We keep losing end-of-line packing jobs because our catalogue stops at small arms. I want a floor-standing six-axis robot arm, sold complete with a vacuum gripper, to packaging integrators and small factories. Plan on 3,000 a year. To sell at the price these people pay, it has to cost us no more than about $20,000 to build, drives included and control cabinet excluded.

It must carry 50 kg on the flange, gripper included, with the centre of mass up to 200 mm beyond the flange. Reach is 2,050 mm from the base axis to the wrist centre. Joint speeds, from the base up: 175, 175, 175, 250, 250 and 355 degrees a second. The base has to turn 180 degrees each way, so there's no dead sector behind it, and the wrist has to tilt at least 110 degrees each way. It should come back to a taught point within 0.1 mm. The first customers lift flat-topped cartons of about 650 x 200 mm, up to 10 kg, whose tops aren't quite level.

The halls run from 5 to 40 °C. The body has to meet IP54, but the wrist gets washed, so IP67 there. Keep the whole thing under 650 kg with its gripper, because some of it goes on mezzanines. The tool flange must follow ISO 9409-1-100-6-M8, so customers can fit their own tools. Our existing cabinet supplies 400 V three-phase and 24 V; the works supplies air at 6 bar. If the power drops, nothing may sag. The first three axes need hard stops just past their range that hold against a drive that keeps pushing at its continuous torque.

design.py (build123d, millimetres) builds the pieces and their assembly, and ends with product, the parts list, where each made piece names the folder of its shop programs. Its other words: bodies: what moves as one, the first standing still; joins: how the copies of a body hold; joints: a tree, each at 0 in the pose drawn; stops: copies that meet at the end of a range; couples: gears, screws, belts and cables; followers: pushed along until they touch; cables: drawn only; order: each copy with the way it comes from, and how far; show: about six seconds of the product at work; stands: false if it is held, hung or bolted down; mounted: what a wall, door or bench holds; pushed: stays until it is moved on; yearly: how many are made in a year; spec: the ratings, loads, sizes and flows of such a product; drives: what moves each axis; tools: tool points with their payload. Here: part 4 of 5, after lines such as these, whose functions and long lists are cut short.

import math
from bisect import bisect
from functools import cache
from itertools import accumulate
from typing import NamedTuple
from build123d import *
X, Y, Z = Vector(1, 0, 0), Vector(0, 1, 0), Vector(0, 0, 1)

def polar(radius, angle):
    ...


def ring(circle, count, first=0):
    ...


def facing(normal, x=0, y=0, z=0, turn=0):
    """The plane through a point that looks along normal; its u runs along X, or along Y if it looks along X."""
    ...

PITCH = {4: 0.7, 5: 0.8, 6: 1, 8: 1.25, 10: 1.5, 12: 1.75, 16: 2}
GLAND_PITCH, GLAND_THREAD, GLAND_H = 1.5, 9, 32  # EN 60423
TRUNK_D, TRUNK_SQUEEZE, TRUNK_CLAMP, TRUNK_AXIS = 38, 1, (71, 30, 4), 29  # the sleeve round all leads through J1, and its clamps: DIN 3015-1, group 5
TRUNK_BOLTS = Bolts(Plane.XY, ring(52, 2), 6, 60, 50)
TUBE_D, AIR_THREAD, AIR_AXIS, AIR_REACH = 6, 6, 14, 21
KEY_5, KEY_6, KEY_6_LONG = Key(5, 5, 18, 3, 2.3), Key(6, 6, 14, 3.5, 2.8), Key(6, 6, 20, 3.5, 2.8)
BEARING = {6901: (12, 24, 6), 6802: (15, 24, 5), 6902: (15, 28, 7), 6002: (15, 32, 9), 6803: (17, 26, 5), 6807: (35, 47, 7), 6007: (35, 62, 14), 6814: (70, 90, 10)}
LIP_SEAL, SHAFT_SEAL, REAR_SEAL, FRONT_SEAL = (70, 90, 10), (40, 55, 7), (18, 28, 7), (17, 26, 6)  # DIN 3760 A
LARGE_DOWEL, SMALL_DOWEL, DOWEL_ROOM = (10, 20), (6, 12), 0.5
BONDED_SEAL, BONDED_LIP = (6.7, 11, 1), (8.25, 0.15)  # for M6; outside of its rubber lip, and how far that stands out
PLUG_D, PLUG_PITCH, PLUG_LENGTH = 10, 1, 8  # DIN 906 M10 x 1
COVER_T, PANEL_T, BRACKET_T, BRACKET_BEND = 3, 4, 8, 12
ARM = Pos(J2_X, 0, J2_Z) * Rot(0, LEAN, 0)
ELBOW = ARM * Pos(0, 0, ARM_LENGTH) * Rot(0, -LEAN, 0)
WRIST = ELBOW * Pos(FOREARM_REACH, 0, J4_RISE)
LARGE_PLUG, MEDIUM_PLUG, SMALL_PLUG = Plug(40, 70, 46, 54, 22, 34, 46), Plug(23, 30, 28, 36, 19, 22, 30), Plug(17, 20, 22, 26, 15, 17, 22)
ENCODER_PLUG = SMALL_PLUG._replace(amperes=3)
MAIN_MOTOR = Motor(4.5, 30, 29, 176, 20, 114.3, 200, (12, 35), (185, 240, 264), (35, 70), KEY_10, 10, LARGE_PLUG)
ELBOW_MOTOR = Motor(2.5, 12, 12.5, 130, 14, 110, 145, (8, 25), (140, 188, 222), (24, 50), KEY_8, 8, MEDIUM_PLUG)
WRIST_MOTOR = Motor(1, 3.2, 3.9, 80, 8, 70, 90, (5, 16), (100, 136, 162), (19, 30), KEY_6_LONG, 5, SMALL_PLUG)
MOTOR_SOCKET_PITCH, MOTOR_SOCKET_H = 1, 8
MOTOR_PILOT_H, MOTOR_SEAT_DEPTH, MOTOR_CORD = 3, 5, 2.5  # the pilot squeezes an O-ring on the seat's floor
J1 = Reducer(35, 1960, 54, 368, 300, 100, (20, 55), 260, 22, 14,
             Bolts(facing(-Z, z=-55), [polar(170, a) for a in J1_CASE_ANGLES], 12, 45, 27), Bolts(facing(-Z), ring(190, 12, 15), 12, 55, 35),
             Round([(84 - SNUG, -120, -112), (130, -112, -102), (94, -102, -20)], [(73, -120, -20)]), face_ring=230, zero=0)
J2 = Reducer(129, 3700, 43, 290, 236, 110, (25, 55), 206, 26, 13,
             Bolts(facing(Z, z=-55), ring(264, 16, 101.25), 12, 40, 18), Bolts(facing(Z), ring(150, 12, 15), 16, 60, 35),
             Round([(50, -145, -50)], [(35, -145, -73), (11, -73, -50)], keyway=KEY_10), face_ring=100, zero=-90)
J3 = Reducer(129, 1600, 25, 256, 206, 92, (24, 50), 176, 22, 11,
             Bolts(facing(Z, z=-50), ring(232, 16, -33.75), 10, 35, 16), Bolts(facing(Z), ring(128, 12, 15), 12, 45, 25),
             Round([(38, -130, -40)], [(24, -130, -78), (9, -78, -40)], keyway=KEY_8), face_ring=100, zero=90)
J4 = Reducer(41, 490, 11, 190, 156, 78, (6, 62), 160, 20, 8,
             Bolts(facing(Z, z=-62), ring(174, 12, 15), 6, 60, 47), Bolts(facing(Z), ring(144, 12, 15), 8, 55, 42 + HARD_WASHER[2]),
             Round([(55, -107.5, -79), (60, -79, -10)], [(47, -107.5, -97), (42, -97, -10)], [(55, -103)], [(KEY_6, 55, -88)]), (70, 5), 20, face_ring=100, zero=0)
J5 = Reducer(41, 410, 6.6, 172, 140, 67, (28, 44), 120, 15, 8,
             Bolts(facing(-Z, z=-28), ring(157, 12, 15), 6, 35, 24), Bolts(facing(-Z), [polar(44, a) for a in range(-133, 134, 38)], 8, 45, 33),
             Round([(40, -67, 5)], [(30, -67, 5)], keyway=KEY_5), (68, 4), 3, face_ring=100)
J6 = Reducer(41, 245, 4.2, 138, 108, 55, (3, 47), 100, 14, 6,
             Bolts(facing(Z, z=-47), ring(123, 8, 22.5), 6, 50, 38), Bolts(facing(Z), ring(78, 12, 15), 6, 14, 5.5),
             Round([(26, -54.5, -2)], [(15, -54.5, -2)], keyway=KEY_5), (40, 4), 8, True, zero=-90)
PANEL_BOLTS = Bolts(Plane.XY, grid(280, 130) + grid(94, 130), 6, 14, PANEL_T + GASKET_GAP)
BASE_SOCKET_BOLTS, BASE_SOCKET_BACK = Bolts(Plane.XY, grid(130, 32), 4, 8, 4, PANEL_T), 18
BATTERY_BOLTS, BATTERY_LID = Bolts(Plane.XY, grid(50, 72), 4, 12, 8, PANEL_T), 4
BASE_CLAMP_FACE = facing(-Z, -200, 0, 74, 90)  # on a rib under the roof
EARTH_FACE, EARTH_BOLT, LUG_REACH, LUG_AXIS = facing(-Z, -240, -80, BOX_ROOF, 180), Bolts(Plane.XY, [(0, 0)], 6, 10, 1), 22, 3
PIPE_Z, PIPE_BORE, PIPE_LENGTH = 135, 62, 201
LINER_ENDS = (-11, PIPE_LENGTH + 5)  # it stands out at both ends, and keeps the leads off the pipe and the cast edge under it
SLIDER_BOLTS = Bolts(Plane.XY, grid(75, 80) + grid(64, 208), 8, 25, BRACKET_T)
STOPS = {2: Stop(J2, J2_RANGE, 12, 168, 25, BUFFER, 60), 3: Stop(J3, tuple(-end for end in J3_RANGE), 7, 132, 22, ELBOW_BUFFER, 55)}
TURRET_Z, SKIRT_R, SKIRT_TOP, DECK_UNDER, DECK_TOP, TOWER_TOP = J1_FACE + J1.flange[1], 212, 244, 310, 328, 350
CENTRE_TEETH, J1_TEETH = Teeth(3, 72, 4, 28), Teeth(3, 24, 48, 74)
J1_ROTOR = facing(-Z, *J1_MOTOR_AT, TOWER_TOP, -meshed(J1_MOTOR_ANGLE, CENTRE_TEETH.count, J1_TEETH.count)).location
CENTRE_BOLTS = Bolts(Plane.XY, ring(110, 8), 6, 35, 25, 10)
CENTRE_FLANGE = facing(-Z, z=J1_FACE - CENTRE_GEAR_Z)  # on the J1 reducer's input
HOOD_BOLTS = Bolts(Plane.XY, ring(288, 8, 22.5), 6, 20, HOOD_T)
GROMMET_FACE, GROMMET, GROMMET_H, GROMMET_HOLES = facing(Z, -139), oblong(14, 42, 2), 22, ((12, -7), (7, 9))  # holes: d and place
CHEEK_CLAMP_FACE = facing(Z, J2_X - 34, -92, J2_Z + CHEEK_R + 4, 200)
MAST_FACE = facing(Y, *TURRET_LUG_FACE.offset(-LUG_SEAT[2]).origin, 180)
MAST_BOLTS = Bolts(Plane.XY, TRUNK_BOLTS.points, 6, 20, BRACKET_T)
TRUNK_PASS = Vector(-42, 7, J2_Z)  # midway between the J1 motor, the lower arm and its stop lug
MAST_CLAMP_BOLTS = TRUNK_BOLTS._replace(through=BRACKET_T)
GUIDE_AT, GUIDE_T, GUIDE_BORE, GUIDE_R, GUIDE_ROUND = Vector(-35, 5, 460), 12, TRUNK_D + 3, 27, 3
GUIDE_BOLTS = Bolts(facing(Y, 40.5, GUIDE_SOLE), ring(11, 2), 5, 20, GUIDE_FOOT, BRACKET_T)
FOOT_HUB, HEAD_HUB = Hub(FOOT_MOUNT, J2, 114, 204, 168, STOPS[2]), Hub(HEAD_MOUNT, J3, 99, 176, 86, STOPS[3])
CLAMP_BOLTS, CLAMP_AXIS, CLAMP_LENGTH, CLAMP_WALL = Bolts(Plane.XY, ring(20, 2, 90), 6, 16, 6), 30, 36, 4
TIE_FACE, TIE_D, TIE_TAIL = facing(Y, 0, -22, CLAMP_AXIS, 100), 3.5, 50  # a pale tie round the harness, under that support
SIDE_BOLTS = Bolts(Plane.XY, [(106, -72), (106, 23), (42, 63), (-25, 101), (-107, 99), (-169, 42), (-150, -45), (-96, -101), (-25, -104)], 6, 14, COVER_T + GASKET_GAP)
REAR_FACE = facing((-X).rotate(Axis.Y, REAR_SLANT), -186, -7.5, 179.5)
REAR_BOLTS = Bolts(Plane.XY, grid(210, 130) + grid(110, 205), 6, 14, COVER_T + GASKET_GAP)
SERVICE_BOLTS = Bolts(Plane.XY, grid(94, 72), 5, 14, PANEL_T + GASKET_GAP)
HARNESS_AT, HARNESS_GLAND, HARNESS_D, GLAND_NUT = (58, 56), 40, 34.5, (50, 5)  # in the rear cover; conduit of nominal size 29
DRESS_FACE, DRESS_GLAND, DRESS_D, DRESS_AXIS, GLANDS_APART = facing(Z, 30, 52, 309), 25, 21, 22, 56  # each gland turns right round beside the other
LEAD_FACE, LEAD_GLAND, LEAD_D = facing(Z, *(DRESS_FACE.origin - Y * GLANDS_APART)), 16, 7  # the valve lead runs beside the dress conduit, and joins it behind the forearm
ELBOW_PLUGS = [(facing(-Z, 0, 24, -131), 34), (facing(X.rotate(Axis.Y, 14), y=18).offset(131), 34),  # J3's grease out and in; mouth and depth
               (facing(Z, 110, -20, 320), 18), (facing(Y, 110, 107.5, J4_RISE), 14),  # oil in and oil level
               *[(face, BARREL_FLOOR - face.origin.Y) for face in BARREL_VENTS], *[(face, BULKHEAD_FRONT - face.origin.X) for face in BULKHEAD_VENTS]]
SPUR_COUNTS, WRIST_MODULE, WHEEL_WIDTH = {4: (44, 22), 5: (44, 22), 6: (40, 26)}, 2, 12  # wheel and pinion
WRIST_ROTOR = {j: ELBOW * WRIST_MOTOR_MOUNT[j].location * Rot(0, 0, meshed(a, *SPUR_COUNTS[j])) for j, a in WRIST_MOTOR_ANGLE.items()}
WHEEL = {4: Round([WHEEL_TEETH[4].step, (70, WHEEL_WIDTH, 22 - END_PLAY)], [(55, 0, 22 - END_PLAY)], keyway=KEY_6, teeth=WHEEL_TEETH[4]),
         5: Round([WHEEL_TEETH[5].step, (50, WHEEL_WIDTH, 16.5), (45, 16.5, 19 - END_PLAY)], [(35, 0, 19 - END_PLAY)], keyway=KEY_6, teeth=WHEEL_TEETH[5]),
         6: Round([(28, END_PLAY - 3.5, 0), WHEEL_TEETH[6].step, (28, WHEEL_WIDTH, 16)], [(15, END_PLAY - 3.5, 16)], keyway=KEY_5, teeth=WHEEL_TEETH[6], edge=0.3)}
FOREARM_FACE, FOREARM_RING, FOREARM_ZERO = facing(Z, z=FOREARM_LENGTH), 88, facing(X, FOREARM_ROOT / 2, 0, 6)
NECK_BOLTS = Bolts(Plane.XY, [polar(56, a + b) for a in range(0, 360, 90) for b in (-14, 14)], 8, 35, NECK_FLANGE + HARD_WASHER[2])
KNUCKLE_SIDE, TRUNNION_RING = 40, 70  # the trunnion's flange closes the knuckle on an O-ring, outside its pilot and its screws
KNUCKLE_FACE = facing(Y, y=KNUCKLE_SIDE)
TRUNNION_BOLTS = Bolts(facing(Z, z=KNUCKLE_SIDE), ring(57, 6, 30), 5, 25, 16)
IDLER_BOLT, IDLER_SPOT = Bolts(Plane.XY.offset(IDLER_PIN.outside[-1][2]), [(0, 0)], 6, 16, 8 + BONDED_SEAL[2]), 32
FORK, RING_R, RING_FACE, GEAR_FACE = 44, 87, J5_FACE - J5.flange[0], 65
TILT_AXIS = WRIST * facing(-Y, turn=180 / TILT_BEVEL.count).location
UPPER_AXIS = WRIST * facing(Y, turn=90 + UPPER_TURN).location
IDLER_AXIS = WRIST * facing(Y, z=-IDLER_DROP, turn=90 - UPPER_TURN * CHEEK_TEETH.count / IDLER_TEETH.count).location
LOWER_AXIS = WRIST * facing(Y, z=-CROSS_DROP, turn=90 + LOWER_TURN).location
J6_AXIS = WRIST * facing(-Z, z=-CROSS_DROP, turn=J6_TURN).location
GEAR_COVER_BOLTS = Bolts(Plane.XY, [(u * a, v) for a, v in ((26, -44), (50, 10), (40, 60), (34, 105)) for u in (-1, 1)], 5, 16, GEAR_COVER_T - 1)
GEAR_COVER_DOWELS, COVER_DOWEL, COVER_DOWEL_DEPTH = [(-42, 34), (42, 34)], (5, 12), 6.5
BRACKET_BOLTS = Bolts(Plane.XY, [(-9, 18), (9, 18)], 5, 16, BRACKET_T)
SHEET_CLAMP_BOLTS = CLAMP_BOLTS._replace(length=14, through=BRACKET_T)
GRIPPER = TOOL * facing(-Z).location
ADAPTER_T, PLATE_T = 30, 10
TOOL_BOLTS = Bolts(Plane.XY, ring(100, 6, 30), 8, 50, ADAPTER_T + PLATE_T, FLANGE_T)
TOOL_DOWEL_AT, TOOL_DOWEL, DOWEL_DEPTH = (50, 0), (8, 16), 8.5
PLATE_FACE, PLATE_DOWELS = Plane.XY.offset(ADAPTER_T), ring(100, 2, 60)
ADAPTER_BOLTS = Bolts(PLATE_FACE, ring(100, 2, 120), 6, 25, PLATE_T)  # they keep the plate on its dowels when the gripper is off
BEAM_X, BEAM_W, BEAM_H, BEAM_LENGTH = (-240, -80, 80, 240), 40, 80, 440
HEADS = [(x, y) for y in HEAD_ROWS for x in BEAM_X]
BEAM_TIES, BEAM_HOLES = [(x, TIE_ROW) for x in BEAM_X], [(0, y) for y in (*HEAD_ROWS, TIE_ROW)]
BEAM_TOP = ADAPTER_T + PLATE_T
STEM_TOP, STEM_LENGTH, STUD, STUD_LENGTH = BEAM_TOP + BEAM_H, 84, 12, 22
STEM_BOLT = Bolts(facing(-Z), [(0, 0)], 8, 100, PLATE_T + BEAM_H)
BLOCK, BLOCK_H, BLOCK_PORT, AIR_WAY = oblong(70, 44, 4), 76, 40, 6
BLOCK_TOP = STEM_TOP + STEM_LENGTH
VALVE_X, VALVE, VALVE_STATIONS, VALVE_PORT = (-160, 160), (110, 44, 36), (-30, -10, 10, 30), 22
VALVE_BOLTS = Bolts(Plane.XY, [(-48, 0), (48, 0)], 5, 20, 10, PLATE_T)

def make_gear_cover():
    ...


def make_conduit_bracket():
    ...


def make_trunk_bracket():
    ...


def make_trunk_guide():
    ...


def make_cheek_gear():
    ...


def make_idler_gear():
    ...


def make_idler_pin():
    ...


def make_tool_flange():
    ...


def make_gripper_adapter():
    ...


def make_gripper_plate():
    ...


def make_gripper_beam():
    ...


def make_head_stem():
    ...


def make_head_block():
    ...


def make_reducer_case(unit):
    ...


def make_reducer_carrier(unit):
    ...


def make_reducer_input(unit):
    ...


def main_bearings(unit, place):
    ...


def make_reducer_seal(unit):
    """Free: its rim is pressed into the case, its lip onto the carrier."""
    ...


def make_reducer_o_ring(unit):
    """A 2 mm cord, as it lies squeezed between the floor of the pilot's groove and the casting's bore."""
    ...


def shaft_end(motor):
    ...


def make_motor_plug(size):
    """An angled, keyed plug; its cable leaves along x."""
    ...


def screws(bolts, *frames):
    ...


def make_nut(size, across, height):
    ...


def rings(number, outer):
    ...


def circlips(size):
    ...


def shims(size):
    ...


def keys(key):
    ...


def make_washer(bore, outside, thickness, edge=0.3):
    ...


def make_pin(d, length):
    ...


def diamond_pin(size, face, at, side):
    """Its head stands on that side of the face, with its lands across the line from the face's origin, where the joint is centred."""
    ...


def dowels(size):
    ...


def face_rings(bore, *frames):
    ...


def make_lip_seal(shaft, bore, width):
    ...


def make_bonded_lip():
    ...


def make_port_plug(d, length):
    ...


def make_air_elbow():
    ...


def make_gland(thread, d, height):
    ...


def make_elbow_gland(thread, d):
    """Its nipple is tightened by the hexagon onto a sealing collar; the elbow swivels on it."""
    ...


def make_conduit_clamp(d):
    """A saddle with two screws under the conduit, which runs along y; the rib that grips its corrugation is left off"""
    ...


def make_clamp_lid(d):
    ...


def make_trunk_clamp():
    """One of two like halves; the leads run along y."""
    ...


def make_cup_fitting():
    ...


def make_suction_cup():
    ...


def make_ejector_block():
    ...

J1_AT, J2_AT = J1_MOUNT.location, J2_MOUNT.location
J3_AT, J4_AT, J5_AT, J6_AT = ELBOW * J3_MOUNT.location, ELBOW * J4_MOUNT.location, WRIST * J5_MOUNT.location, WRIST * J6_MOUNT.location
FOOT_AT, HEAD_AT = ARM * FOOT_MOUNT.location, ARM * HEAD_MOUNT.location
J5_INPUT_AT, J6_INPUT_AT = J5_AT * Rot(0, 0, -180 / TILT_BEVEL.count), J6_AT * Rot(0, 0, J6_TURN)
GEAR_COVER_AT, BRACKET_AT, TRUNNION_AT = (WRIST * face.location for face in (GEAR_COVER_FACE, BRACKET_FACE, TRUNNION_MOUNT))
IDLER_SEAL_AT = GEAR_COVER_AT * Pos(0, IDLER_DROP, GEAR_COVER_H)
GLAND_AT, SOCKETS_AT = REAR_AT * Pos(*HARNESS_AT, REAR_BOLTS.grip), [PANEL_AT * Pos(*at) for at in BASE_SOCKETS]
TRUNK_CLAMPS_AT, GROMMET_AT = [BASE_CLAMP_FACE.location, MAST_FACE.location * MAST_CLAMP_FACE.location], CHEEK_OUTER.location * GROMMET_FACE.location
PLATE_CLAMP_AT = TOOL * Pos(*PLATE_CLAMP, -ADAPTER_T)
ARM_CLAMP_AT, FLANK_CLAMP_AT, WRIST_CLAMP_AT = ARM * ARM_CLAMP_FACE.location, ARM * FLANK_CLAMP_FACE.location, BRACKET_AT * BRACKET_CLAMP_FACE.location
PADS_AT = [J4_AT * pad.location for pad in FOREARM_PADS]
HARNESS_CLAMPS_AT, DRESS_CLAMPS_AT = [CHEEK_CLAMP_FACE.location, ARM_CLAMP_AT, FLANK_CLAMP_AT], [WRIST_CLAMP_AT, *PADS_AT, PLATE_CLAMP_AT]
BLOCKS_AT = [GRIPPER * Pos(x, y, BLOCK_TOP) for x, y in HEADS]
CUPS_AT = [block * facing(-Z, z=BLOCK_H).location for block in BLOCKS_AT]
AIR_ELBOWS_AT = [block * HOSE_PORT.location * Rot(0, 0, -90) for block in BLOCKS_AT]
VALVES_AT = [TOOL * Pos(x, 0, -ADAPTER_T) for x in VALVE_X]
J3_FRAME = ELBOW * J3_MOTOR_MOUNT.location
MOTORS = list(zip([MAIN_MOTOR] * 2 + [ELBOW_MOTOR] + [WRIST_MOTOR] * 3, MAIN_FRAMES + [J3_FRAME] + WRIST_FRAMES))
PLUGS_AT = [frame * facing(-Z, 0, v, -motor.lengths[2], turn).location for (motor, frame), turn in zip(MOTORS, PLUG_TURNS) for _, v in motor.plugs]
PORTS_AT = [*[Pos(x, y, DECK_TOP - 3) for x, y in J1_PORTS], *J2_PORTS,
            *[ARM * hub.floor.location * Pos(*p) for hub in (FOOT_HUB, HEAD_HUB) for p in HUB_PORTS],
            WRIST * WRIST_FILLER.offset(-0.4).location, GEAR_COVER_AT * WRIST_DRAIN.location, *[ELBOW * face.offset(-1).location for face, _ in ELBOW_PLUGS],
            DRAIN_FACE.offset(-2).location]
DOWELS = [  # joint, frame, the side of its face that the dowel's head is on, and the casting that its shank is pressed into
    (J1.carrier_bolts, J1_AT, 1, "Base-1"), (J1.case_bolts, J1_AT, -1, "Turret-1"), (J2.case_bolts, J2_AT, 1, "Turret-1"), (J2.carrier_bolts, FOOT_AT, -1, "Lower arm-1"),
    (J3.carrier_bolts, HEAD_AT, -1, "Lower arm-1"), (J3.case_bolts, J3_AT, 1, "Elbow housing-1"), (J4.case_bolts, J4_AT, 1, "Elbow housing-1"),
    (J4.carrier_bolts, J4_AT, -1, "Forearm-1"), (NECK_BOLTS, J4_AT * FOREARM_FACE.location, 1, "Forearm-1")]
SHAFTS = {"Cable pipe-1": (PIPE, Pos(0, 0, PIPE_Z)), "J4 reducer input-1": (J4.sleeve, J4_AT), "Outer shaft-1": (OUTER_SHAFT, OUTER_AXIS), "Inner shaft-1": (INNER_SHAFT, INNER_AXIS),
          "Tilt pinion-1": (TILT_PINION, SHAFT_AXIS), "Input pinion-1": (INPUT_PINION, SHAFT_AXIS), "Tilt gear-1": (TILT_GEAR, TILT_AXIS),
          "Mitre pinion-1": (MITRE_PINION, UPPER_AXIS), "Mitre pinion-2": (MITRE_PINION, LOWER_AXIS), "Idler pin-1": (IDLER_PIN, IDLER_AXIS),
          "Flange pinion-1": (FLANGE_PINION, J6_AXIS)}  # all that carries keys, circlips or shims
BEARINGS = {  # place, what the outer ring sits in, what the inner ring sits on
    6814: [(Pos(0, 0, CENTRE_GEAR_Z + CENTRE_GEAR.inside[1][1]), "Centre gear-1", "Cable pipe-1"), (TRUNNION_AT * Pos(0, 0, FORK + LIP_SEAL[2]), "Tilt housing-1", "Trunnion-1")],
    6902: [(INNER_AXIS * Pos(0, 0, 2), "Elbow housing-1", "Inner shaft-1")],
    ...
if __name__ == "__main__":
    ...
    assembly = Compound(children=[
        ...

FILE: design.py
        *[axis * make_cheek_gear() for axis in (UPPER_AXIS, LOWER_AXIS)],  # Cheek gear
        IDLER_AXIS * make_idler_gear(),  # Idler gear-1
        IDLER_AXIS * make_idler_pin(),  # Idler pin-1
        *screws(IDLER_BOLT, IDLER_AXIS),  # Idler screw
        IDLER_SEAL_AT * make_washer(BONDED_LIP[0], *BONDED_SEAL[1:], 0),  # Idler seal ring-1
        IDLER_SEAL_AT * make_bonded_lip(),  # Idler seal lip-1
        GEAR_COVER_AT * make_gear_cover(),  # Gear cover-1
        *screws(GEAR_COVER_BOLTS, GEAR_COVER_AT),  # Gear cover screw
        GEAR_COVER_AT * Pos(*GEAR_COVER_DOWELS[0], -COVER_DOWEL[1] / 2) * make_pin(*COVER_DOWEL),  # Cover dowel-1
        GEAR_COVER_AT * diamond_pin(COVER_DOWEL, facing(Z, *GEAR_COVER_DOWELS[0]), Vector(GEAR_COVER_DOWELS[1]), 1),  # Cover diamond pin-1
        J6_AT * make_reducer_case(J6),  # J6 reducer case-1
        J6_AT * make_reducer_carrier(J6),  # J6 reducer carrier-1
        J6_INPUT_AT * make_reducer_input(J6),  # J6 reducer input-1
        *main_bearings(J6, J6_AT),  # J6 main bearing
        J6_AT * make_reducer_seal(J6),  # J6 reducer seal-1
        J6_AT * make_reducer_o_ring(J6),  # J6 O ring-1
        *screws(J6.case_bolts, J6_AT),  # J6 case screw
        *screws(J6.carrier_bolts, J6_AT),  # J6 carrier screw

        J6_AT * make_tool_flange(),  # Tool flange-1

        *keys(KEY_5),  # Key 5
        *keys(KEY_6),  # Key 6
        *circlips(12),  # Circlip 12
        *circlips(15),  # Circlip 15
        *circlips(35),  # Circlip 35
        *circlips(55),  # Circlip 55
        *circlips(70),  # Circlip 70
        *shims(15),  # Shim 15
        *shims(30),  # Shim 30
        *shims(35),  # Shim 35
        *rings(6814, True),  # Bearing 6814 outer
        *rings(6814, False),  # Bearing 6814 inner
        *rings(6902, True),  # Bearing 6902 outer
        *rings(6902, False),  # Bearing 6902 inner
        *rings(6803, True),  # Bearing 6803 outer
        *rings(6803, False),  # Bearing 6803 inner
        *rings(6007, True),  # Bearing 6007 outer
        *rings(6007, False),  # Bearing 6007 inner
        *rings(6807, True),  # Bearing 6807 outer
        *rings(6807, False),  # Bearing 6807 inner
        *rings(6802, True),  # Bearing 6802 outer
        *rings(6802, False),  # Bearing 6802 inner
        *rings(6002, True),  # Bearing 6002 outer
        *rings(6002, False),  # Bearing 6002 inner
        *rings(6901, True),  # Bearing 6901 outer
        *rings(6901, False),  # Bearing 6901 inner
        *dowels(LARGE_DOWEL),  # Large dowel
        *dowels(SMALL_DOWEL),  # Small dowel
        *face_rings(J1.face_ring, J1_AT),  # Base O ring
        *face_rings(J2.face_ring, FOOT_AT, HEAD_AT, J4_AT, J5_AT),  # Carrier O ring
        *face_rings(FOREARM_RING, J4_AT * FOREARM_FACE.location),  # Neck O ring
        *face_rings(TRUNNION_RING, WRIST * KNUCKLE_FACE.location),  # Trunnion O ring
        *[place * make_lip_seal(*LIP_SEAL) for place in (facing(-Z, z=DECK_UNDER + LIP_SEAL[2]).location, TRUNNION_AT * Pos(0, 0, FORK))],  # Lip seal
        *[place * make_port_plug(PLUG_D, PLUG_LENGTH) for place in PORTS_AT],  # Port plug

        *[place * make_motor_plug(LARGE_PLUG) for place in PLUGS_AT[:4:2]],  # Large motor plug
        PLUGS_AT[4] * make_motor_plug(MEDIUM_PLUG),  # Medium motor plug-1
        *[place * make_motor_plug(SMALL_PLUG) for place in PLUGS_AT[6::2]],  # Small motor plug
        *[place * make_motor_plug(ENCODER_PLUG) for place in PLUGS_AT[1::2]],  # Encoder plug
        GLAND_AT * make_gland(HARNESS_GLAND, HARNESS_D, GLAND_H),  # Harness gland-1
        GLAND_AT * Pos(0, 0, -COVER_T - GLAND_NUT[1]) * make_nut(HARNESS_GLAND, *GLAND_NUT),  # Gland nut-1
        ELBOW * DRESS_FACE.location * make_elbow_gland(DRESS_GLAND, DRESS_D),  # Dress gland-1
        ELBOW * LEAD_FACE.location * make_elbow_gland(LEAD_GLAND, LEAD_D),  # Lead gland-1
        *[place * make_conduit_clamp(HARNESS_D) for place in HARNESS_CLAMPS_AT],  # Harness clamp
        *[place * make_clamp_lid(HARNESS_D) for place in HARNESS_CLAMPS_AT],  # Harness clamp lid
        *[place * make_conduit_clamp(DRESS_D) for place in DRESS_CLAMPS_AT],  # Dress clamp
        *[place * make_clamp_lid(DRESS_D) for place in DRESS_CLAMPS_AT],  # Dress clamp lid
        *screws(CLAMP_BOLTS, *HARNESS_CLAMPS_AT, *PADS_AT),  # Arm clamp screw
        *screws(SHEET_CLAMP_BOLTS, WRIST_CLAMP_AT, PLATE_CLAMP_AT),  # Clamp screw
        MAST_FACE.location * make_trunk_bracket(),  # Trunk bracket-1
        *screws(MAST_BOLTS, MAST_FACE.location),  # Trunk bracket screw
        Pos(GUIDE_AT) * make_trunk_guide(),  # Trunk guide-1
        *screws(GUIDE_BOLTS, Pos(GUIDE_AT)),  # Trunk guide screw
        *[place * facing(side, z=TRUNK_AXIS).location * make_trunk_clamp() for place in TRUNK_CLAMPS_AT for side in (-Z, Z)],  # Trunk clamp
        *screws(TRUNK_BOLTS, TRUNK_CLAMPS_AT[0]),  # Base clamp screw
        *screws(MAST_CLAMP_BOLTS, TRUNK_CLAMPS_AT[1]),  # Turret clamp screw
        BRACKET_AT * make_conduit_bracket(),  # Conduit bracket-1
        *screws(BRACKET_BOLTS, BRACKET_AT),  # Bracket screw

        GRIPPER * diamond_pin(TOOL_DOWEL, Plane.XY, Vector(TOOL_DOWEL_AT), -1),  # Tool dowel-1
        GRIPPER * make_gripper_adapter(),  # Gripper adapter-1
        GRIPPER * Pos(0, 0, ADAPTER_T) * make_gripper_plate(),  # Gripper plate-1
        GRIPPER * Pos(*PLATE_DOWELS[0], ADAPTER_T - TOOL_DOWEL[1] / 2) * make_pin(*TOOL_DOWEL),  # Plate dowel-1
        GRIPPER * diamond_pin(TOOL_DOWEL, PLATE_FACE, Vector(*PLATE_DOWELS[1], ADAPTER_T), 1),  # Plate diamond pin-1
        *screws(ADAPTER_BOLTS, GRIPPER),  # Adapter screw
        *screws(TOOL_BOLTS, GRIPPER),  # Tool screw
        *[GRIPPER * Pos(x, 0, BEAM_TOP + BEAM_H / 2) * make_gripper_beam() for x in BEAM_X],  # Gripper beam
        *[GRIPPER * Pos(x, y, STEM_TOP) * make_head_stem() for x, y in HEADS],  # Head stem
        *screws(STEM_BOLT, *[GRIPPER * Pos(x, y, STEM_TOP) for x, y in HEADS + BEAM_TIES]),  # Beam screw
        *[GRIPPER * Pos(x, y, STEM_TOP) * make_nut(STEM_BOLT.size, 13, 6.8) for x, y in BEAM_TIES],  # Beam nut
        *[place * make_head_block() for place in BLOCKS_AT],  # Head block
        *[place * make_cup_fitting() for place in CUPS_AT],  # Cup fitting
        *[place * make_suction_cup() for place in CUPS_AT],  # Suction cup
        *[place * make_air_elbow() for place in AIR_ELBOWS_AT],  # Air elbow
        *[place * make_ejector_block() for place in VALVES_AT],  # Ejector block
        *screws(VALVE_BOLTS, *VALVES_AT),  # Ejector screw
    ])


# ================================================================ the product
YELLOW, BLACK, CHARCOAL = "#f2d416 paint", "#141418 paint", "#2a2b2e paint"
IRON, CAST_ALU, ALU, EXTRUDED_ALU, SHEET = "ductile iron", "aluminium A356", "aluminium 6061-T6", "aluminium 6063-T6", "mild steel S235"
GEAR_STEEL, SHAFT_STEEL, PLATE_STEEL, RUBBER, ACETAL = "case-hardening steel 16MnCr5", "steel C45", "structural steel S355", "rubber NBR", "acetal (POM)"
CUP = "bellows suction cup 80 mm, 1.5 folds, silicone, G1/4 male, 170 N"
REDUCERS = dict(enumerate((J1, J2, J3, J4, J5, J6), 1))
MOTOR_NAMES = dict(enumerate((("Main", 1), ("Main", 2), ("Elbow", 1), ("Wrist", 1), ("Wrist", 2), ("Wrist", 3)), 1))
PLUG_NAMES = {"Main": "Large", "Elbow": "Medium", "Wrist": "Small"}
SPUR_RATIO = {1: CENTRE_TEETH.count / J1_TEETH.count, 2: 1, 3: 1, **{j: wheel / pinion for j, (wheel, pinion) in SPUR_COUNTS.items()}}
MESHES = {1: 1, 2: 0, 3: 0, 4: 1, 5: 2, 6: 5}  # between motor and reducer
EFFICIENCY, MESH_EFFICIENCY, OVERLOAD = 0.85, 0.98, 2.5


def point(frame, x=0, y=0, z=0):
    return [round(v, 3) for v in (frame * Pos(x, y, z)).position]


def way(frame, x=0, y=0, z=1):
    return [round(v, 6) for v in ((frame * Pos(x, y, z)).position - frame.position).normalized()]


def each(name, count, first=1):
    return [f"{name}-{k}" for k in range(first, first + count)]


def made(material, finish, *names, **more):
    return {name: {"folder": name.lower().replace(" ", "_"), "material": material, "finish": finish, **more} for name in names}


def bought(what, material, finish, grams=None, threads=(), **more):
    return {"bought": what, "material": material, "finish": finish, **({"grams": round(grams, 1)} if grams else {}), **({"threads": list(threads)} if threads else {}), **more}


def stud(d, pitch, start, end, y=0, male=True):
    return {"male": male, "d": d, "pitch": pitch, "from": [0, y, start], "to": [0, y, end]}


def threads_for(bolts):
    return [{"male": False, "d": bolts.size, "pitch": PITCH[bolts.size], "from": point(place), "to": point(place, z=-bolts.thread_depth)} for place in bolts.places()]


def reducer_pieces(j, unit):
    name, grams = f"cycloidal reducer with main bearings, {unit.od} mm, {unit.ratio} to 1, {unit.torque} N m", 1000 * unit.kg
    return {f"J{j} reducer case": bought(name, "alloy steel", BLACK, 0.41 * grams, threads_for(unit.case_bolts) if unit is J1 else ()),
            f"J{j} reducer carrier": bought(name, "alloy steel", "blackened steel", 0.51 * grams, threads_for(unit.carrier_bolts) if unit.carrier_bolts.face.z_dir.Z > 0 else ()),
            f"J{j} reducer input": bought(name, "alloy steel", "ground steel", threads=threads_for(CENTRE_BOLTS.on(CENTRE_FLANGE)) if unit is J1 else ()),
            f"J{j} main bearing": bought(name, "bearing steel", "ground steel", 0.025 * grams),
            f"J{j} reducer seal": bought(name, RUBBER, "black rubber"), f"J{j} O ring": bought(name, RUBBER, "black rubber")}


def motor_pieces(size, motor):
    name = f"AC servo motor 400 V {motor.kw} kW, {motor.torque} N m at stall, 4000 rpm at most, flange {motor.square}, with shaft oil seal, 24 V brake and absolute encoder"
    grams, end = 1000 * motor.kg, motor.lengths[2]
    sockets = [stud(plug.thread, MOTOR_SOCKET_PITCH, -end, -end - MOTOR_SOCKET_H, v) for plug, v in motor.plugs]
    return {f"{size} motor frame": bought(name, "aluminium", CHARCOAL, 0.17 * grams), f"{size} motor stator": bought(name, "electrical steel", "copper", 0.42 * grams),
            f"{size} motor rotor": bought(name, "steel", "ground steel", 0.22 * grams, threads_for(shaft_end(motor))),
            f"{size} motor bearing": bought(name, "bearing steel", "ground steel", 0.015 * grams), f"{size} motor brake": bought(name, "steel", CHARCOAL, 0.15 * grams),
            f"{size} motor encoder": bought(name, "FR4", "green plastic", 20), f"{size} motor cap": bought(name, "PBT", "#c0281e plastic", 0.006 * grams, sockets),
            f"{size} motor seal": bought(name, RUBBER, "black rubber"), f"{size} motor key": key_piece(motor.key), f"{size} motor O ring": {"bought": f"ORING {motor.o_ring}x{MOTOR_CORD}"}}


def key_piece(key):
    return bought(f"parallel key DIN6885 A {key.b} x {key.h} x {key.length}, steel C45", SHAFT_STEEL, "bright steel")


def bearing_piece(number):
    kind = {6803: "-2RS C3, sealed and greased", 6814: "", 6902: ""}.get(number, " C3")  # the 6803 runs on the dry side of its shaft's seal; C3 keeps clearance in tight seats
    if BEARING[number][0] <= 15 and not kind:
        return {"bought": f"BEARING {number}"}
    return bought("deep groove ball bearing {}{}, {} x {} x {}".format(number, kind, *BEARING[number]), "bearing steel", "ground steel")


SCREWS = {"Panel screw": PANEL_BOLTS, "Socket screw": BASE_SOCKET_BOLTS, "Battery screw": BATTERY_BOLTS, "Motor cover screw": HOOD_BOLTS, "Slider cover screw": SLIDER_BOLTS,
          "Hub cover screw": FOOT_HUB.cover_bolts, "Side cover screw": SIDE_BOLTS, "Rear cover screw": REAR_BOLTS, "Service panel screw": SERVICE_BOLTS,
          "Neck screw": NECK_BOLTS, "Trunnion screw": TRUNNION_BOLTS, "Gear cover screw": GEAR_COVER_BOLTS, "Arm clamp screw": CLAMP_BOLTS, "Clamp screw": SHEET_CLAMP_BOLTS,
          "Bracket screw": BRACKET_BOLTS, "Tool screw": TOOL_BOLTS, "Beam screw": STEM_BOLT, "Ejector screw": VALVE_BOLTS, "Earth screw": EARTH_BOLT,
          "Base clamp screw": TRUNK_BOLTS, "Turret clamp screw": MAST_CLAMP_BOLTS, "Trunk bracket screw": MAST_BOLTS, "Trunk guide screw": GUIDE_BOLTS,
          "Main motor screw": MAIN_MOTOR.bolts, "Elbow motor screw": ELBOW_MOTOR.bolts, "Wrist motor screw": WRIST_MOTOR.bolts,
          "Centre gear screw": CENTRE_BOLTS, "Idler screw": IDLER_BOLT, "Adapter screw": ADAPTER_BOLTS, **{f"J{j} stop screw": stop.bolts for j, stop in STOPS.items()},
          **{f"J{j} case screw": STOPS[j].other_bolts if j in STOPS else unit.case_bolts for j, unit in REDUCERS.items()},
          **{f"J{j} carrier screw": unit.carrier_bolts for j, unit in REDUCERS.items()}}


def screw_set(name, which=1, sets=1):
    count = len(SCREWS[name].points)
    return each(name, sets * count, (which - 1) * count + 1)


def case(j):
    return [f"J{j} reducer case-1", *each(f"J{j} main bearing", 2), f"J{j} reducer seal-1", f"J{j} O ring-1"]


def reducer(j):
    return [*case(j), f"J{j} reducer carrier-1", f"J{j} reducer input-1"]


def buffers(j):
    return each("Elbow buffer", 2) if j == 3 else each("Buffer", 2, 2 * j - 1)


def case_side(j):
    return case(j) + screw_set(f"J{j} case screw") + ([f"J{j} stop-1", f"Stop dowel-{j - 1}", *buffers(j), *screw_set(f"J{j} stop screw")] if j in STOPS else [])


def carrier_side(j):
    return [f"J{j} reducer carrier-1", *screw_set(f"J{j} carrier screw")]


def motor_part(j, part):
    return "{0} motor {2}-{1}".format(*MOTOR_NAMES[j], part)


def stator(j):
    size, k = MOTOR_NAMES[j]
    return [motor_part(j, part) for part in ("frame", "seal", "stator", "brake", "encoder", "cap")] + each(f"{size} motor bearing", 2, 2 * k - 1)


def motor_screws(j):
    size, k = MOTOR_NAMES[j]
    return screw_set(f"{size} motor screw", k)


def motor_plugs(j):
    size, k = MOTOR_NAMES[j]
    return [f"{PLUG_NAMES[size]} motor plug-{k}", f"Encoder plug-{j}"]


def stator_side(*axes):
    return [copy for j in axes for copy in stator(j) + motor_screws(j) + motor_plugs(j) + [motor_part(j, "O ring")]]


def rotor_side(j, *more):
    return [motor_part(j, "rotor"), motor_part(j, "key"), f"J{j} shaft screw-1", *more]


def bearing(number, k=1):
    return [f"Bearing {number} outer-{k}", f"Bearing {number} inner-{k}"]


def support(size, *which):
    return [f"{size} {part}-{k}" for k in which for part in ("clamp", "clamp lid")]


def carried(holder, kind=""):
    """The shims, keys and circlips on a shaft, or the dowels in a casting."""
    names = [name for name, _ in FITTINGS]
    return [f"{name}-{names[:k].count(name)}" for k, (name, seat) in enumerate(FITTINGS, 1) if seat == holder and kind in name]


FITTINGS = [*[(name, copy) for copy, (piece, _) in SHAFTS.items()
              for name in [f"Shim {d}" for d, _ in piece.shims] + [f"Key {key.b}" for key, *_ in piece.seats] + [f"Circlip {d}" for d, _ in piece.clips]],
            *[("Large dowel" if bolts.dowel == LARGE_DOWEL else "Small dowel", casting) for bolts, *_, casting in DOWELS]]
RING_SEATS = [pair for number, fitted in BEARINGS.items() for k, (_, *seats) in enumerate(fitted, 1) for pair in zip(bearing(number, k), seats)]
IDLER_SEAL = ["Idler seal ring-1", "Idler seal lip-1"]
COVER_PINS, PLATE_PINS = ["Cover dowel-1", "Cover diamond pin-1"], ["Plate dowel-1", "Plate diamond pin-1"]
SLIDING_RINGS = ["Bearing 6807 outer-1", "Bearing 6902 outer-1", *each("Bearing 6002 outer", 4)]  # push fits in H7 seats
BODIES = {
    "base": ["Base-1", "Cable pipe-1"],
    "stop slider": ["Stop slider-1"],
    "turret": ["Turret-1", *case_side(1), *case_side(2), *stator_side(1, 2), "Lip seal-1", *each("Port plug", 6), "Motor cover-1", *screw_set("Motor cover screw"),
               "Stop pin-1", *support("Harness", 1), *screw_set("Arm clamp screw"), *each("Trunk clamp", 2, 3), *screw_set("Turret clamp screw"), "Lead grommet-1",
               "Trunk bracket-1", *screw_set("Trunk bracket screw"), "Trunk guide-1", *screw_set("Trunk guide screw")],
    "lower arm": ["Lower arm-1", *carrier_side(2), *carrier_side(3), "Shoulder cover-1", "Elbow hub cover-1", *screw_set("Hub cover screw", sets=2), *each("Port plug", 4, 7),
                  *each("Hub plug", 2), *each("Carrier O ring", 2), *support("Harness", 2, 3), *screw_set("Arm clamp screw", 2, 2)],
    "elbow": ["Elbow housing-1", *case_side(3), *case_side(4), *stator_side(3, 4, 5, 6), "Side gasket-1", "Side cover-1", *screw_set("Side cover screw"),
              "Rear gasket-1", "Rear cover-1", *screw_set("Rear cover screw"), "Service gasket-1", "Service panel-1", *screw_set("Service panel screw"), "Service socket-1",
              "Air union-3", *each("Port plug", len(ELBOW_PLUGS), 13), "Harness gland-1", "Gland nut-1", "Dress gland-1", "Lead gland-1"],
    "forearm": ["Forearm-1", *carrier_side(4), *carrier_side(5), "Wrist housing-1", *screw_set("Neck screw"), "Cartridge-1", "Trunnion-1", *screw_set("Trunnion screw"),
                *support("Dress", 2, 3), *screw_set("Arm clamp screw", 4, 2), *each("Shaft seal", 2), "Port plug-11", *each("Carrier O ring", 2, 3), "Neck O ring-1",
                "Trunnion O ring-1", *each("Hard washer", len(J4.carrier_bolts.points + NECK_BOLTS.points))],
    "wrist": ["Tilt housing-1", *case_side(5), *case_side(6), "Wrist cover-1", "Lip seal-2", "Bearing sleeve-1", "Gear cover-1", *screw_set("Gear cover screw"),
              *COVER_PINS, "Idler pin-1", "Idler screw-1", *IDLER_SEAL,
              "Conduit bracket-1", *screw_set("Bracket screw"), *support("Dress", 1), *screw_set("Clamp screw"), "Port plug-12"],
    "flange": ["Tool flange-1", *carrier_side(6), "Tool dowel-1", "Gripper adapter-1", "Gripper plate-1", *screw_set("Tool screw"), *each("Gripper beam", len(BEAM_X)),
               *each("Beam screw", len(HEADS + BEAM_TIES)), *each("Beam nut", len(BEAM_X)), *each("Ejector block", 2), *screw_set("Ejector screw", sets=2),
               *support("Dress", 4), *screw_set("Clamp screw", 2), *PLATE_PINS, *screw_set("Adapter screw"),
               *[copy for name in ("Head stem", "Head block", "Cup fitting", "Suction cup", "Air elbow") for copy in each(name, len(HEADS))]],
    "J1 input": ["J1 reducer input-1", "Centre gear-1", *screw_set("Centre gear screw")],
    "J1 rotor": rotor_side(1, "J1 pinion-1", "J1 pinion washer-1"),
    "J2 rotor": rotor_side(2, "J2 reducer input-1"),
    "J3 rotor": rotor_side(3, "J3 reducer input-1"),
    **{f"J{j} rotor": rotor_side(j, f"J{j} pinion-1", f"Pinion washer-{j - 3}") for j in WHEEL},
    "J4 input": ["J4 reducer input-1", "J4 wheel-1"],
    "outer shaft": ["Outer shaft-1", "J5 wheel-1", "Outer coupling-1", "Tilt pinion-1", "Rear shaft seal-1", "Front shaft seal-1", "Snap ring-1"],
    "J5 input": ["J5 reducer input-1", "Tilt gear-1"],
    "inner shaft": ["Inner shaft-1", "J6 wheel-1", "Inner coupling-1", "Input pinion-1"],
    "upper cross shaft": ["Mitre pinion-1", "Cheek gear-1"],
    "idler": ["Idler gear-1"],
    "lower cross shaft": ["Mitre pinion-2", "Cheek gear-2"],
    "J6 input": ["J6 reducer input-1", "Flange pinion-1"]}


def hinge(name, on, moves, frame, z=0, travel=None):
    return {"name": name, "type": "hinge", "on": on, "moves": moves, "at": point(frame, z=z), "axis": way(frame), **({"range": travel} if travel else {})}


def shaft(name, on, frame, z=0):
    return hinge(name, on, name, frame, z)


def geared(follows, drive, ratio, *between, **more):
    return {"follows": follows, "drive": drive, "ratio": ratio, "between": list(between), **more}


def reduced(follows, j, sense=1, output="carrier"):
    return geared(follows, f"J{j}", sense * REDUCERS[j].ratio, f"J{j} reducer input-1", f"J{j} reducer {output}-1", unit=True)


def drive(j, speed, **more):
    rated = round(MOTORS[j - 1][0].torque * SPUR_RATIO[j] * REDUCERS[j].ratio * EFFICIENCY * MESH_EFFICIENCY ** MESHES[j])
    return {"joint": f"J{j}", "by": [motor_part(j, "stator"), motor_part(j, "rotor")], "rated": min(rated, REDUCERS[j].torque),
            "peak": round(OVERLOAD * min(rated, REDUCERS[j].torque)), "speed": speed, "brake": True, **more}


def put(copies, side=None, travel=0, **more):
    return {"put": [copies] if isinstance(copies, str) else list(copies), **({"from": [round(v, 6) for v in side], "travel": travel} if travel else {}), **more}


def fitted(copies, side, travel, screw, which=1):
    """A piece, and from the same side its screws."""
    return [put(copies, side, travel), put(screw_set(screw, which), side, travel)]


def aside(name, steps, side, travel):
    return [{"group": name, "steps": steps}, put("@" + name, side, travel)]


def motor_steps(j, rotor, travel, pinion=None, washer=None, path=None):
    steps = [put(stator(j) + [motor_part(j, "rotor")]), put(motor_part(j, "key"), way(rotor, 1, 0, 0), 100)]
    steps += [put(copy, way(rotor), 100) for copy in (pinion, washer, f"J{j} shaft screw-1") if pinion]
    name, back = f"J{j} motor", way(rotor, z=-1)
    return [put(motor_part(j, "O ring"), back, travel), {"group": name, "steps": steps}, put("@" + name, path=path) if path else put("@" + name, back, travel),
            put(motor_screws(j), back, travel), put(motor_plugs(j), back, travel)]


def stop_steps(j, travel):
    return [*aside(f"J{j} stop", [put(f"J{j} stop-1"), put(f"Stop dowel-{j - 1}", -Y, 30), put(buffers(j), Y, 30)], Y, travel), put(screw_set(f"J{j} stop screw"), Y, travel)]


def support_steps(size, k, side, travel, screw, which):
    saddle, lid = support(size, k)
    return [*fitted(saddle, side, travel, screw, which), put(lid, side, travel)]


def cross_shaft_steps(k, holder, axis):
    pinion = f"Mitre pinion-{k}"
    front, rear = carried(pinion, "Shim")
    return [put(holder), *aside(f"mitre pinion {k}", [put(pinion), put(front, Y, 70), put(bearing(6002, 2 * k - 1), Y, 70)], -Y, 80),
            put(bearing(6002, 2 * k), Y, 40), put(rear, Y, 40), put(carried(pinion, "Key"), way(axis, 1, 0, 0), 60)]


def input_steps(j, gear, axis, side):
    return [put(gear), put(carried(gear, "Shim"), side, 60), put(carried(gear, "Key"), way(axis, 1, 0, 0), 40), put(reducer(j), side, 80)]


ORDER = [
    put("Base-1"), put("Cable pipe-1", Z, 60), put("Pipe liner-1", Z, 230), put("Trunk clamp-1", -Z, 140), *fitted("Trunk clamp-2", -Z, 140, "Base clamp screw"),
    *fitted("Earth lug-1", -Z, 60, "Earth screw"), put(f"Port plug-{len(PORTS_AT)}", -Y, 80), put(carried("Base-1"), Z, 200),
    put(buffers(1), Z, 60), put("Stop slider-1", Z, 60), *fitted("Slider cover-1", Z, 60, "Slider cover screw"),
    *aside("J1 unit", [put(reducer(1)), put("Base O ring-1", -Z, 20)], Z, 220), put(screw_set("J1 carrier screw"), Z, 220),
    *fitted("Centre gear-1", Z, 90, "Centre gear screw"), put(bearing(6814), Z, 60), put("Circlip 70-1", Z, 50),
    *aside("turret", [put("Turret-1"), put(["Lip seal-1", "Stop pin-1", "Large dowel-2"], -Z, 120), put("Large dowel-3", Y, 280)], Z, 150), put(screw_set("J1 case screw"), Z, 550),
    put(each("Port plug", 2), Z, 60), put(each("Port plug", 4, 3), -Y, 120),
    *motor_steps(1, J1_ROTOR, 500, "J1 pinion-1", "J1 pinion washer-1", [[0, 0, 100], [-300, -100, 0]]), *fitted("Trunk bracket-1", Y, 280, "Trunk bracket screw"),
    *fitted(reducer(2), Y, 420, "J2 case screw"), *stop_steps(2, 360), *motor_steps(2, J2_AT, 350), put("J2 shaft screw-1", Y, 360),
    put("Trunk guide-1", path=[[0, 0, -10], [0, 280, 0]]), put(screw_set("Trunk guide screw"), Y, 280),
    put("Trunk clamp-3", way(TRUNK_CLAMPS_AT[1]), 280), *fitted("Trunk clamp-4", way(TRUNK_CLAMPS_AT[1]), 280, "Turret clamp screw"),
    *support_steps("Harness", 1, Z, 80, "Arm clamp screw", 1), put("Carrier O ring-1", Y, 280),
    *aside("lower arm", [put("Lower arm-1"), put(carried("Lower arm-1"), -Y, 140)], Y, 280), put(screw_set("J2 carrier screw"), Y, 280),

    *aside("elbow", [put("Elbow housing-1"), put("Large dowel-6", Y, 80), put("Small dowel-1", X, 30), *fitted(reducer(3), Y, 150, "J3 case screw"), *stop_steps(3, 100),
                     *motor_steps(3, J3_FRAME, 340), put("J3 shaft screw-1", Y, 120), put("Carrier O ring-2", Y, 20),
                     *[put(f"Port plug-{k}", face.z_dir, 40) for k, (face, _) in enumerate(ELBOW_PLUGS, 13)]], -Y, 600),
    put(screw_set("J3 carrier screw"), Y, 160), put(each("Port plug", 4, 7) + each("Hub plug", 2), Y, 220),
    *aside("shafts", [put("Outer shaft-1"), put(bearing(6807), -X, 40), put("Shim 35-1", -X, 40), put("Key 6-2", Y, 30), put("J5 wheel-1", -X, 40), put("Circlip 35-1", -X, 20),
                      put(bearing(6803), X, 30), put("Snap ring-1", X, 30), put("Inner shaft-1", -X, 880), put("Rear shaft seal-1", -X, 50), put("Front shaft seal-1", X, 40),
                      put("Key 5-1", Y, 60), put("J6 wheel-1", -X, 40), put("Shim 15-1", -X, 20), put(bearing(6902), -X, 20), put("Circlip 15-1", -X, 20)], X, 120),
    *aside("J4 unit", [put(reducer(4)), put("Key 6-1", Y, 100), put("J4 wheel-1", -X, 40), put("Circlip 55-1", -X, 20), put("Carrier O ring-3", X, 20)], X, 850),
    put(screw_set("J4 case screw"), X, 100),
    *aside("forearm", [put("Forearm-1"), put(["Shaft seal-1", "Small dowel-2"], -X, 30), put("Small dowel-3", X, 30)], X, 750),
    *[put(f"Hard washer-{k}", path=[[20, 0, 0], [0, 3 * u, 3 * v]]) for k, (u, v) in enumerate(J4.carrier_bolts.points, 1)], put(screw_set("J4 carrier screw"), X, 750),
    put("Shaft seal-2", X, 120), put(bearing(6007), X, 120), put("Circlip 35-2", X, 60), put("Neck O ring-1", X, 60),
    {"group": "input pinion", "steps": [put("Input pinion-1"), put("Shim 15-2", -X, 110), put(bearing(6002, 5), -X, 110)]},
    {"group": "bevel pinions", "steps": [put("Tilt pinion-1"), put("@input pinion", X, 110), put(bearing(6802), -X, 40), put("Shim 15-3", -X, 40), put("Circlip 15-2", -X, 40),
                                        put("Inner coupling-1", -X, 40), put("Shim 35-2", -X, 110)]},
    {"group": "cartridge", "steps": [put("Cartridge-1"), put(bearing(6807, 2), X, 20), put("@bevel pinions", X, 120), put(bearing(6807, 3), -X, 110), put("Shim 35-3", -X, 110),
                                    put("Circlip 35-3", -X, 110), put("Outer coupling-1", -X, 110)]},
    *aside("wrist housing", [put("Wrist housing-1"), put("@cartridge", -X, 160), put("Port plug-11", X, 30)], X, 110),
    put(each("Hard washer", len(NECK_BOLTS.points), len(J4.carrier_bolts.points) + 1), X, 260), put(screw_set("Neck screw"), X, 260),
    *aside("tilt housing", [put("Tilt housing-1"), put(COVER_PINS, Y, 20), *aside("lower cross shaft", cross_shaft_steps(2, "Bearing sleeve-1", LOWER_AXIS), Y, 70)], -Z, 200),
    *aside("J5 unit", [*input_steps(5, "Tilt gear-1", TILT_AXIS, -Y), put("Carrier O ring-4", Y, 40)], -Y, 90), put(screw_set("J5 carrier screw"), -Y, 100),
    *fitted("Wrist cover-1", -Y, 90, "J5 case screw"), put("Trunnion O ring-1", Y, 60),
    *aside("upper cross shaft", cross_shaft_steps(1, "Trunnion-1", UPPER_AXIS), Y, 80), put(screw_set("Trunnion screw"), Y, 60), put("Lip seal-2", Y, 50), put(bearing(6814, 2), Y, 40),
    put(each("Cheek gear", 2), Y, 30), put(each("Circlip 15", 2, 3), Y, 20),
    {"group": "idler gear", "steps": [put("Idler gear-1"), put(bearing(6901), -Y, 20), put(bearing(6901, 2), Y, 20)]},
    {"group": "idler", "steps": [put("Idler pin-1"), put("@idler gear", -Y, 30), put("Circlip 12-1", -Y, 20)]},
    *aside("gear cover", [put("Gear cover-1"), put("@idler", -Y, 40), put(IDLER_SEAL, Y, 30), put(["Idler screw-1", "Port plug-12"], Y, 30)], Y, 40),
    put(screw_set("Gear cover screw"), Y, 50),
    *aside("J6 unit", input_steps(6, "Flange pinion-1", J6_AXIS, -Z), -Z, 50), put(screw_set("J6 case screw"), -Z, 80),
    *fitted("Tool flange-1", -Z, 40, "J6 carrier screw"),
    *[step for j in WHEEL for step in motor_steps(j, WRIST_ROTOR[j], 400, f"J{j} pinion-1", f"Pinion washer-{j - 3}")],
    put(["Dress gland-1", "Lead gland-1"], Z, 60), *support_steps("Harness", 2, -Y, 120, "Arm clamp screw", 2),
    *support_steps("Harness", 3, way(FLANK_CLAMP_AT), 120, "Arm clamp screw", 3),
    *fitted("Conduit bracket-1", Y, 280, "Bracket screw"), *support_steps("Dress", 1, Z, 100, "Clamp screw", 1),
    *support_steps("Dress", 2, Y, 60, "Arm clamp screw", 4), *support_steps("Dress", 3, Y, 60, "Arm clamp screw", 5),
    put("Panel gasket-1", -X, 30), *fitted("Connector panel-1", -X, 30, "Panel screw"), put(["Base socket-1", "Signal socket-1"], -X, 40), put(screw_set("Socket screw", sets=2), -X, 50),
    put("Battery box-1", -X, 90), put(each("Cell", 4), -X, 90), *fitted("Battery lid-1", -X, 40, "Battery screw"), put(each("Air union", 2), -X, 40),
    put("Service gasket-1", X, 60), *fitted("Service panel-1", X, 60, "Service panel screw"), put(["Service socket-1", "Air union-3"], X, 60),
    put("Side gasket-1", -Y, 30), *fitted("Side cover-1", -Y, 30, "Side cover screw"), put("Rear gasket-1", REAR_FACE.z_dir, 90),
    *aside("rear cover", [put("Rear cover-1"), put("Harness gland-1", REAR_FACE.z_dir, 90), put("Gland nut-1", -REAR_FACE.z_dir, 90)], REAR_FACE.z_dir, 90),
    put(screw_set("Rear cover screw"), REAR_FACE.z_dir, 90),
    put("Lead grommet-1", -Y, 360), *fitted("Motor cover-1", -Y, 360, "Motor cover screw"),
    *fitted("Shoulder cover-1", Y, 80, "Hub cover screw"), *fitted("Elbow hub cover-1", Y, 80, "Hub cover screw", 2),
    *aside("gripper", [put("Gripper plate-1"), *aside("adapter", [put("Gripper adapter-1"), put("Tool dowel-1", Z, 30), put(PLATE_PINS, -Z, 30)], Z, 30),
                       put(screw_set("Adapter screw"), -Z, 40), put(each("Gripper beam", len(BEAM_X)), -Z, 30), put(each("Beam screw", len(HEADS + BEAM_TIES)), Z, 130),
                       put(each("Head stem", len(HEADS)) + each("Beam nut", len(BEAM_X)), -Z, 40), put(each("Head block", len(HEADS)), -Z, 40),
                       put(each("Cup fitting", len(HEADS)) + each("Suction cup", len(HEADS)), -Z, 30), put(each("Air elbow", len(HEADS)), -X, 30),
                       put(each("Ejector block", 2), Z, 30), put(screw_set("Ejector screw", sets=2), Z, 60), *support_steps("Dress", 4, Z, 70, "Clamp screw", 2)], -Z, 80),
    put(screw_set("Tool screw"), -Z, 330)]


# ---------------------------------------------------------------- cables
def via(body, frame, *stations):
    """Stations (x, y, z, and the way that the cable runs there) in a frame."""
    return [[body, point(frame, *s[:3]), way(frame, *s[3:])] for s in stations]


def cable(d, finish, *runs):
    return {"d": d, "finish": finish, "through": [station for run in runs for station in run]}


def through(body, clamp, toward=1):
    """The stations at both ends of a conduit support."""
    return via(body, clamp, *[(0, toward * end * CLAMP_LENGTH / 2, CLAMP_AXIS, 0, toward, 0) for end in (-1, 1)])


def tie(body, frame, d, tail):
    """One turn round a bundle that runs along z, and its loose end."""
    turn = [(*polar((d + TIE_D) / 2, a), -a / 90, *polar(1, a + 90), 0) for a in range(-90, 271, 45)]
    return cable(TIE_D, "white plastic", via(body, frame, *turn, (tail, -d / 2, -TIE_D - 0.4 * tail, 1, 0, -0.7)))


def into_plug(body, k):
    plug, _ = MOTORS[k // 2][0].plugs[k % 2]
    return via(body, PLUGS_AT[k], (plug.reach, 0, plug.axis, -1, 0, 0))


def from_socket(k, u):
    return via("base", SOCKETS_AT[k], (u, 0, -BASE_SOCKET_BACK, 0, 0, -1))


def into_trunk(y, z):
    """A lead's place in the bundle, where it enters the base's clamp."""
    return via("base", Pos(TRUNK_START), (0, y, z, 1, 0, 0))


def from_trunk(place, *stations):
    """From its place in the bundle, where it leaves the turret's clamp."""
    return via("turret", TRUNK_END, (*place, 0, 0, 0, 1)) + via("turret", Location(), *stations)


def from_gland(k, *stations):
    """The thickest lead lies in the gland's middle, and the eleven others round it."""
    return via("elbow", GLAND_AT, (*[*ring(21, 11), (0, 0)][k], -GLAND_THREAD, 0, 0, -1)) + via("elbow", ELBOW, *stations)


def ejector_port(k, station, out):
    return via("flange", VALVES_AT[k], (VALVE_STATIONS[station], VALVE[1] / 2, VALVE_PORT, 0, out, 0))


def air_tube(k):
    """From an ejector down through the plate's window, and in a loop to a head."""
    (x, y), outer = HEADS[k], k < len(BEAM_X)
    station, valve = VALVE_STATIONS[3 * (k % 2) if outer else 1 + k % 2], VALVES_AT[x > 0]
    drop, port = VALVE_X[x > 0] + station, BLOCK_TOP + BLOCK_PORT
    loop = ([(drop, 120, BEAM_TOP, 0, 1, 0.7), (drop, y + 55, BEAM_TOP + 45, -0.2, 1, 0.3), (x - 60, y + 110, STEM_TOP + 20, -0.6, 0, 1), (x - 66, y + 75, port - 22, 0.2, -1, 1)] if outer
            else [(drop, 70, BEAM_TOP + 10, 0, 0.3, 1), (drop, 100, STEM_TOP, 0, 0.5, 1), (x - 42, y + 52, port - 32, -0.5, 0, 1)])
    return cable(TUBE_D, AIR, via("flange", valve, (station, -VALVE[1] / 2, VALVE_PORT, 0, -1, 0)), via("flange", GRIPPER, *loop),
                 via("flange", AIR_ELBOWS_AT[k], (AIR_REACH, 0, AIR_AXIS, -1, 0, 0)))


POWER, SIGNAL, AIR, CONDUIT, SLEEVE = "#d9731a plastic", "#2f7d46 plastic", "#e6e9ee plastic", "black rubber", "black plastic"
# The leads of J1 and J2 are robot cables with a black PUR sheath. The others are bundles of thin-walled robot cores, and fill under half of the harness conduit's bore.
MAIN_LEADS = [(d, SLEEVE) for d, _ in GROMMET_HOLES]
ELBOW_LEADS, WRIST_LEADS, TOOL_LEADS = ((8, POWER), (4.5, SIGNAL)), ((6, POWER), (4.5, SIGNAL)), ((TUBE_D, AIR), (4.5, SIGNAL))
# All leads cross J1 as one greased trunk in a woven sleeve, squeezed in a clamp on each side. Those of the harness go on in a thinner sleeve to its conduit.
# Each lead and tube in the trunk is a torsion-rated robot type, for 360 degrees a metre each way. The trunk is clamped untwisted at J1's zero.
TRUNK_START = BASE_CLAMP_FACE.origin - Z * TRUNK_AXIS - X * TRUNK_CLAMP[1] / 2
TRUNK_END = TRUNK_CLAMPS_AT[1] * facing(Y, 0, TRUNK_CLAMP[1] / 2, TRUNK_AXIS, 180).location
TRUNK_BEND, BRANCH_D, HARNESS_BUNDLES = 117, 24, [(13, POWER), (11, SIGNAL)]
BASE_WAYS = [(14, -11, -4), (14, -9, 8), (29, 0, -12), (29, -2, 14), (44, 6, 1), (44, 6, 13)]  # place on the socket and in the trunk: harness, J1, J2
AIR_WAYS = [((-264, 48, 38, 0.7, -1, 0), (14, -6)), ((-261, 61, 43, 0.4, -1, 0.1), (15, 3))]
J1_WAYS = [((-3, -12), (0, -47, 745, 0.9, -0.5, 0.1), (44, -99, 704, -0.1, -0.7, -1), (-22, -112, 641, -1, 0.5, -0.3)),
           ((-13, -7), (-47, -32, 718, 0.9, -1, 0.7), (14, -81, 677, -0.2, -1, -1), (-50, -114, 644, -1, 0, -0.3))]
J2_WAYS = [((9, -9), (-12, -21, 733, 1, -0.1, 0.7), (82, -107, 720, -0.1, -1, -0.3), (-53, -161, 617, 0, 0.3, -1)),
           ((15, 0), (-15, -15, 717, 1, -0.5, 0.7), (26, -82, 675, -0.4, -0.8, -1), (-29, -124, 604, 0.1, -0.5, -1))]
HOOD_WAYS = [((43, -149, 559, 1, -1, 0), (56, -181, 557, 0, -1, -0.1), (46, -368, 544, 0.1, -1, 0)), ((56, -178, 574, 0.2, -1, 0), (56, -361, 582, 0.5, -1, 0.1))]
ELBOW_WAYS = [(11, (-124, -81, 71, 0.4, -1, -0.3)), (4, (-142, -28, 93, 0.5, -1, -0.3), (-67, -174, 57, 0.5, -1, -0.3)),  # place in the gland, and stations; J3 to J6
              (10, (-131, 75, 169, 0.4, 0, 1)), (9, (-178, 56, 130, 1, 0.1, -0.1)), (8, (-120, -11, 204, 0.1, -0.9, 1)), (7, (-120, -12, 176, 0.2, -1, 0.9)),
              (6, (-127, 1, 146, 0.4, -1, 0.3)), (5, (-145, 17, 118, 1, -0.9, 0.1))]
SERVICE_WAYS = [(3, (-142, -2, 62, 0.8, -1, -1), (-18, -107, -70, 1, -0.4, -0.3), (52, -125, -50, 0.9, -0.1, 1)),
                (2, (-149, -2, 55, 0.7, -1, -0.7), (-15, -132, -70, 1, -0.6, -0.5), (60, -156, -46, 1, -0.1, 0.8))]
TOOL_WAYS = [(0, (-149, 68, 135, 1, 0.2, 0.7), (-83, 77, 242, 1, -0.2, 0.9), (-13, 65, 260, 1, -0.2, 0.1)),
             (1, (-142, 88, 152, 0.3, 0, 1), (-95, 60, 252, 1, -0.6, 0.7), (-5, 13, 264, 1, -0.5, 0))]
DRESS_BRANCH = via("elbow", ELBOW, (385, 265, 218, 1, 0, -0.6))  # here the valve lead joins the air tube in the dress conduit
# The cabinet, with the fuses, is left out; its two cables end at the base's sockets. Its two-channel stop circuit opens the drive contactors and the brake rail.
# Rail                       Source                 Load                                              Way
# 400 V three-phase          six-axis amplifier     J1, J2: 24 A, 60 A peak                           Base socket-1 (6 x 70 A), leads of 4 mm2, large motor plugs (70 A)
#                                                   J3: 10 A, 24 A peak                               Base socket-1 (3 x 40 A), lead of 1.5 mm2, medium motor plug (30 A)
#                                                   J4 to J6: 3 A, 7.5 A peak                         Base socket-1 (9 x 16 A), leads of 0.5 mm2, small motor plugs (20 A)
# Earth                      cabinet                base, six motor frames and their castings         Base socket-1, the earth lug, a core in each power lead
# 24 V, 5 A                  brake outputs          six brakes, 0.5 to 1.2 A each                     Signal socket-1 (12 contacts), a pair in each power lead
# 5 V, 2 A, and serial data  amplifier              six encoders, 0.3 A each                          Signal socket-1 (30 contacts), signal leads, encoder plugs
# 6 V                        four cells, 1 A fuse   encoder counts with the power off                 battery lead to Signal socket-1, then the signal leads
# 24 V, 1 A, and tool bus    robot outputs, inputs  eight ejector valves and vacuum switches; spare   Signal socket-1 (16 contacts), harness, valve lead; service socket
# Air, 6 bar, 100 l/min      works supply           ejectors; a spare                                 base unions, harness, dress conduit; service union
# The leads of J3 to J6, both tool leads and both air lines run in the harness conduit. Leads are drawn only outside sleeves and conduits, these in the base as two bundles
# Each joint has a free length of its own between two clamps. J1 twists the 507 mm of trunk that rise from its bend in the base. With bends of three diameters' radius
# J2 has 760 mm and needs 720, J3 1,500 and 1,400, J5 600 and 500; for half a turn each way J4 has 725 and needs 715, J6 770 and 760.
CABLES = [
    cable(TRUNK_D, SLEEVE, into_trunk(0, 0),
          via("base", facing(-Y, -TRUNK_BEND, 0, TRUNK_START.Z + TRUNK_BEND).location, *[(*polar(TRUNK_BEND, a), 0, *polar(1, a + 90), 0) for a in range(-90, 1, 15)]),
          via("base", Location(), (0, 0, 250, 0, 0, 1)),
          via("turret", Location(), (-7, 1, PIPE_Z + LINER_ENDS[1], -0.16, 0.02, 1), (*GUIDE_AT, -0.17, 0.03, 1), (*TRUNK_PASS, 0, 0, 1)),
          via("turret", TRUNK_END, (0, 0, -TRUNK_CLAMP[1], 0, 0, 1)), from_trunk((0, 0))),
    cable(BRANCH_D, SLEEVE, from_trunk((-2, 6), (-34, -6, 734, 0.55, -0.08, 1), (-3, -9, 765, 1, -0.07, 0.55), (41, -15, 775, 1, -0.2, -0.06), (84, -35, 763, 1, -0.89, -0.51)),
          through("turret", CHEEK_CLAMP_FACE.location)[:1]),
    cable(HARNESS_D, CONDUIT, through("turret", CHEEK_CLAMP_FACE.location), via("turret", Location(), (208, -254, 746, 0.8, -0.5, 0), (327, -265, 758, 1, 0.4, 0.2)),
          via("lower arm", Location(), (394, -200, 790, 0.4, 1, 0.5), (370, -73, 843, -0.5, 0.6, 0.2), (278, 12, 880, -0.8, 0.7, 0.7)), through("lower arm", ARM_CLAMP_AT),
          via("lower arm", ARM, (-63, 79, 502, -1, 0.8, 0.5)), through("lower arm", FLANK_CLAMP_AT),
          via("lower arm", ELBOW, (-297, 264, -109, -0.4, 1, 0.7), (-417, 514, -7, -1, 0.6, 0.3), (-640, 454, 63, -0.6, -1, 0.3), (-560, 165, 96, 1, -0.6, -0.2)),
          via("elbow", GLAND_AT, (0, 0, GLAND_H, 0, 0, -1), (0, 0, -GLAND_THREAD, 0, 0, -1))),
    tie("lower arm", FLANK_CLAMP_AT * TIE_FACE.location, HARNESS_D, TIE_TAIL),
    *[cable(d, finish, from_socket(k % 2, u), into_trunk(y, z)) for k, ((d, finish), (u, y, z)) in enumerate(zip(HARNESS_BUNDLES + 2 * MAIN_LEADS, BASE_WAYS))],
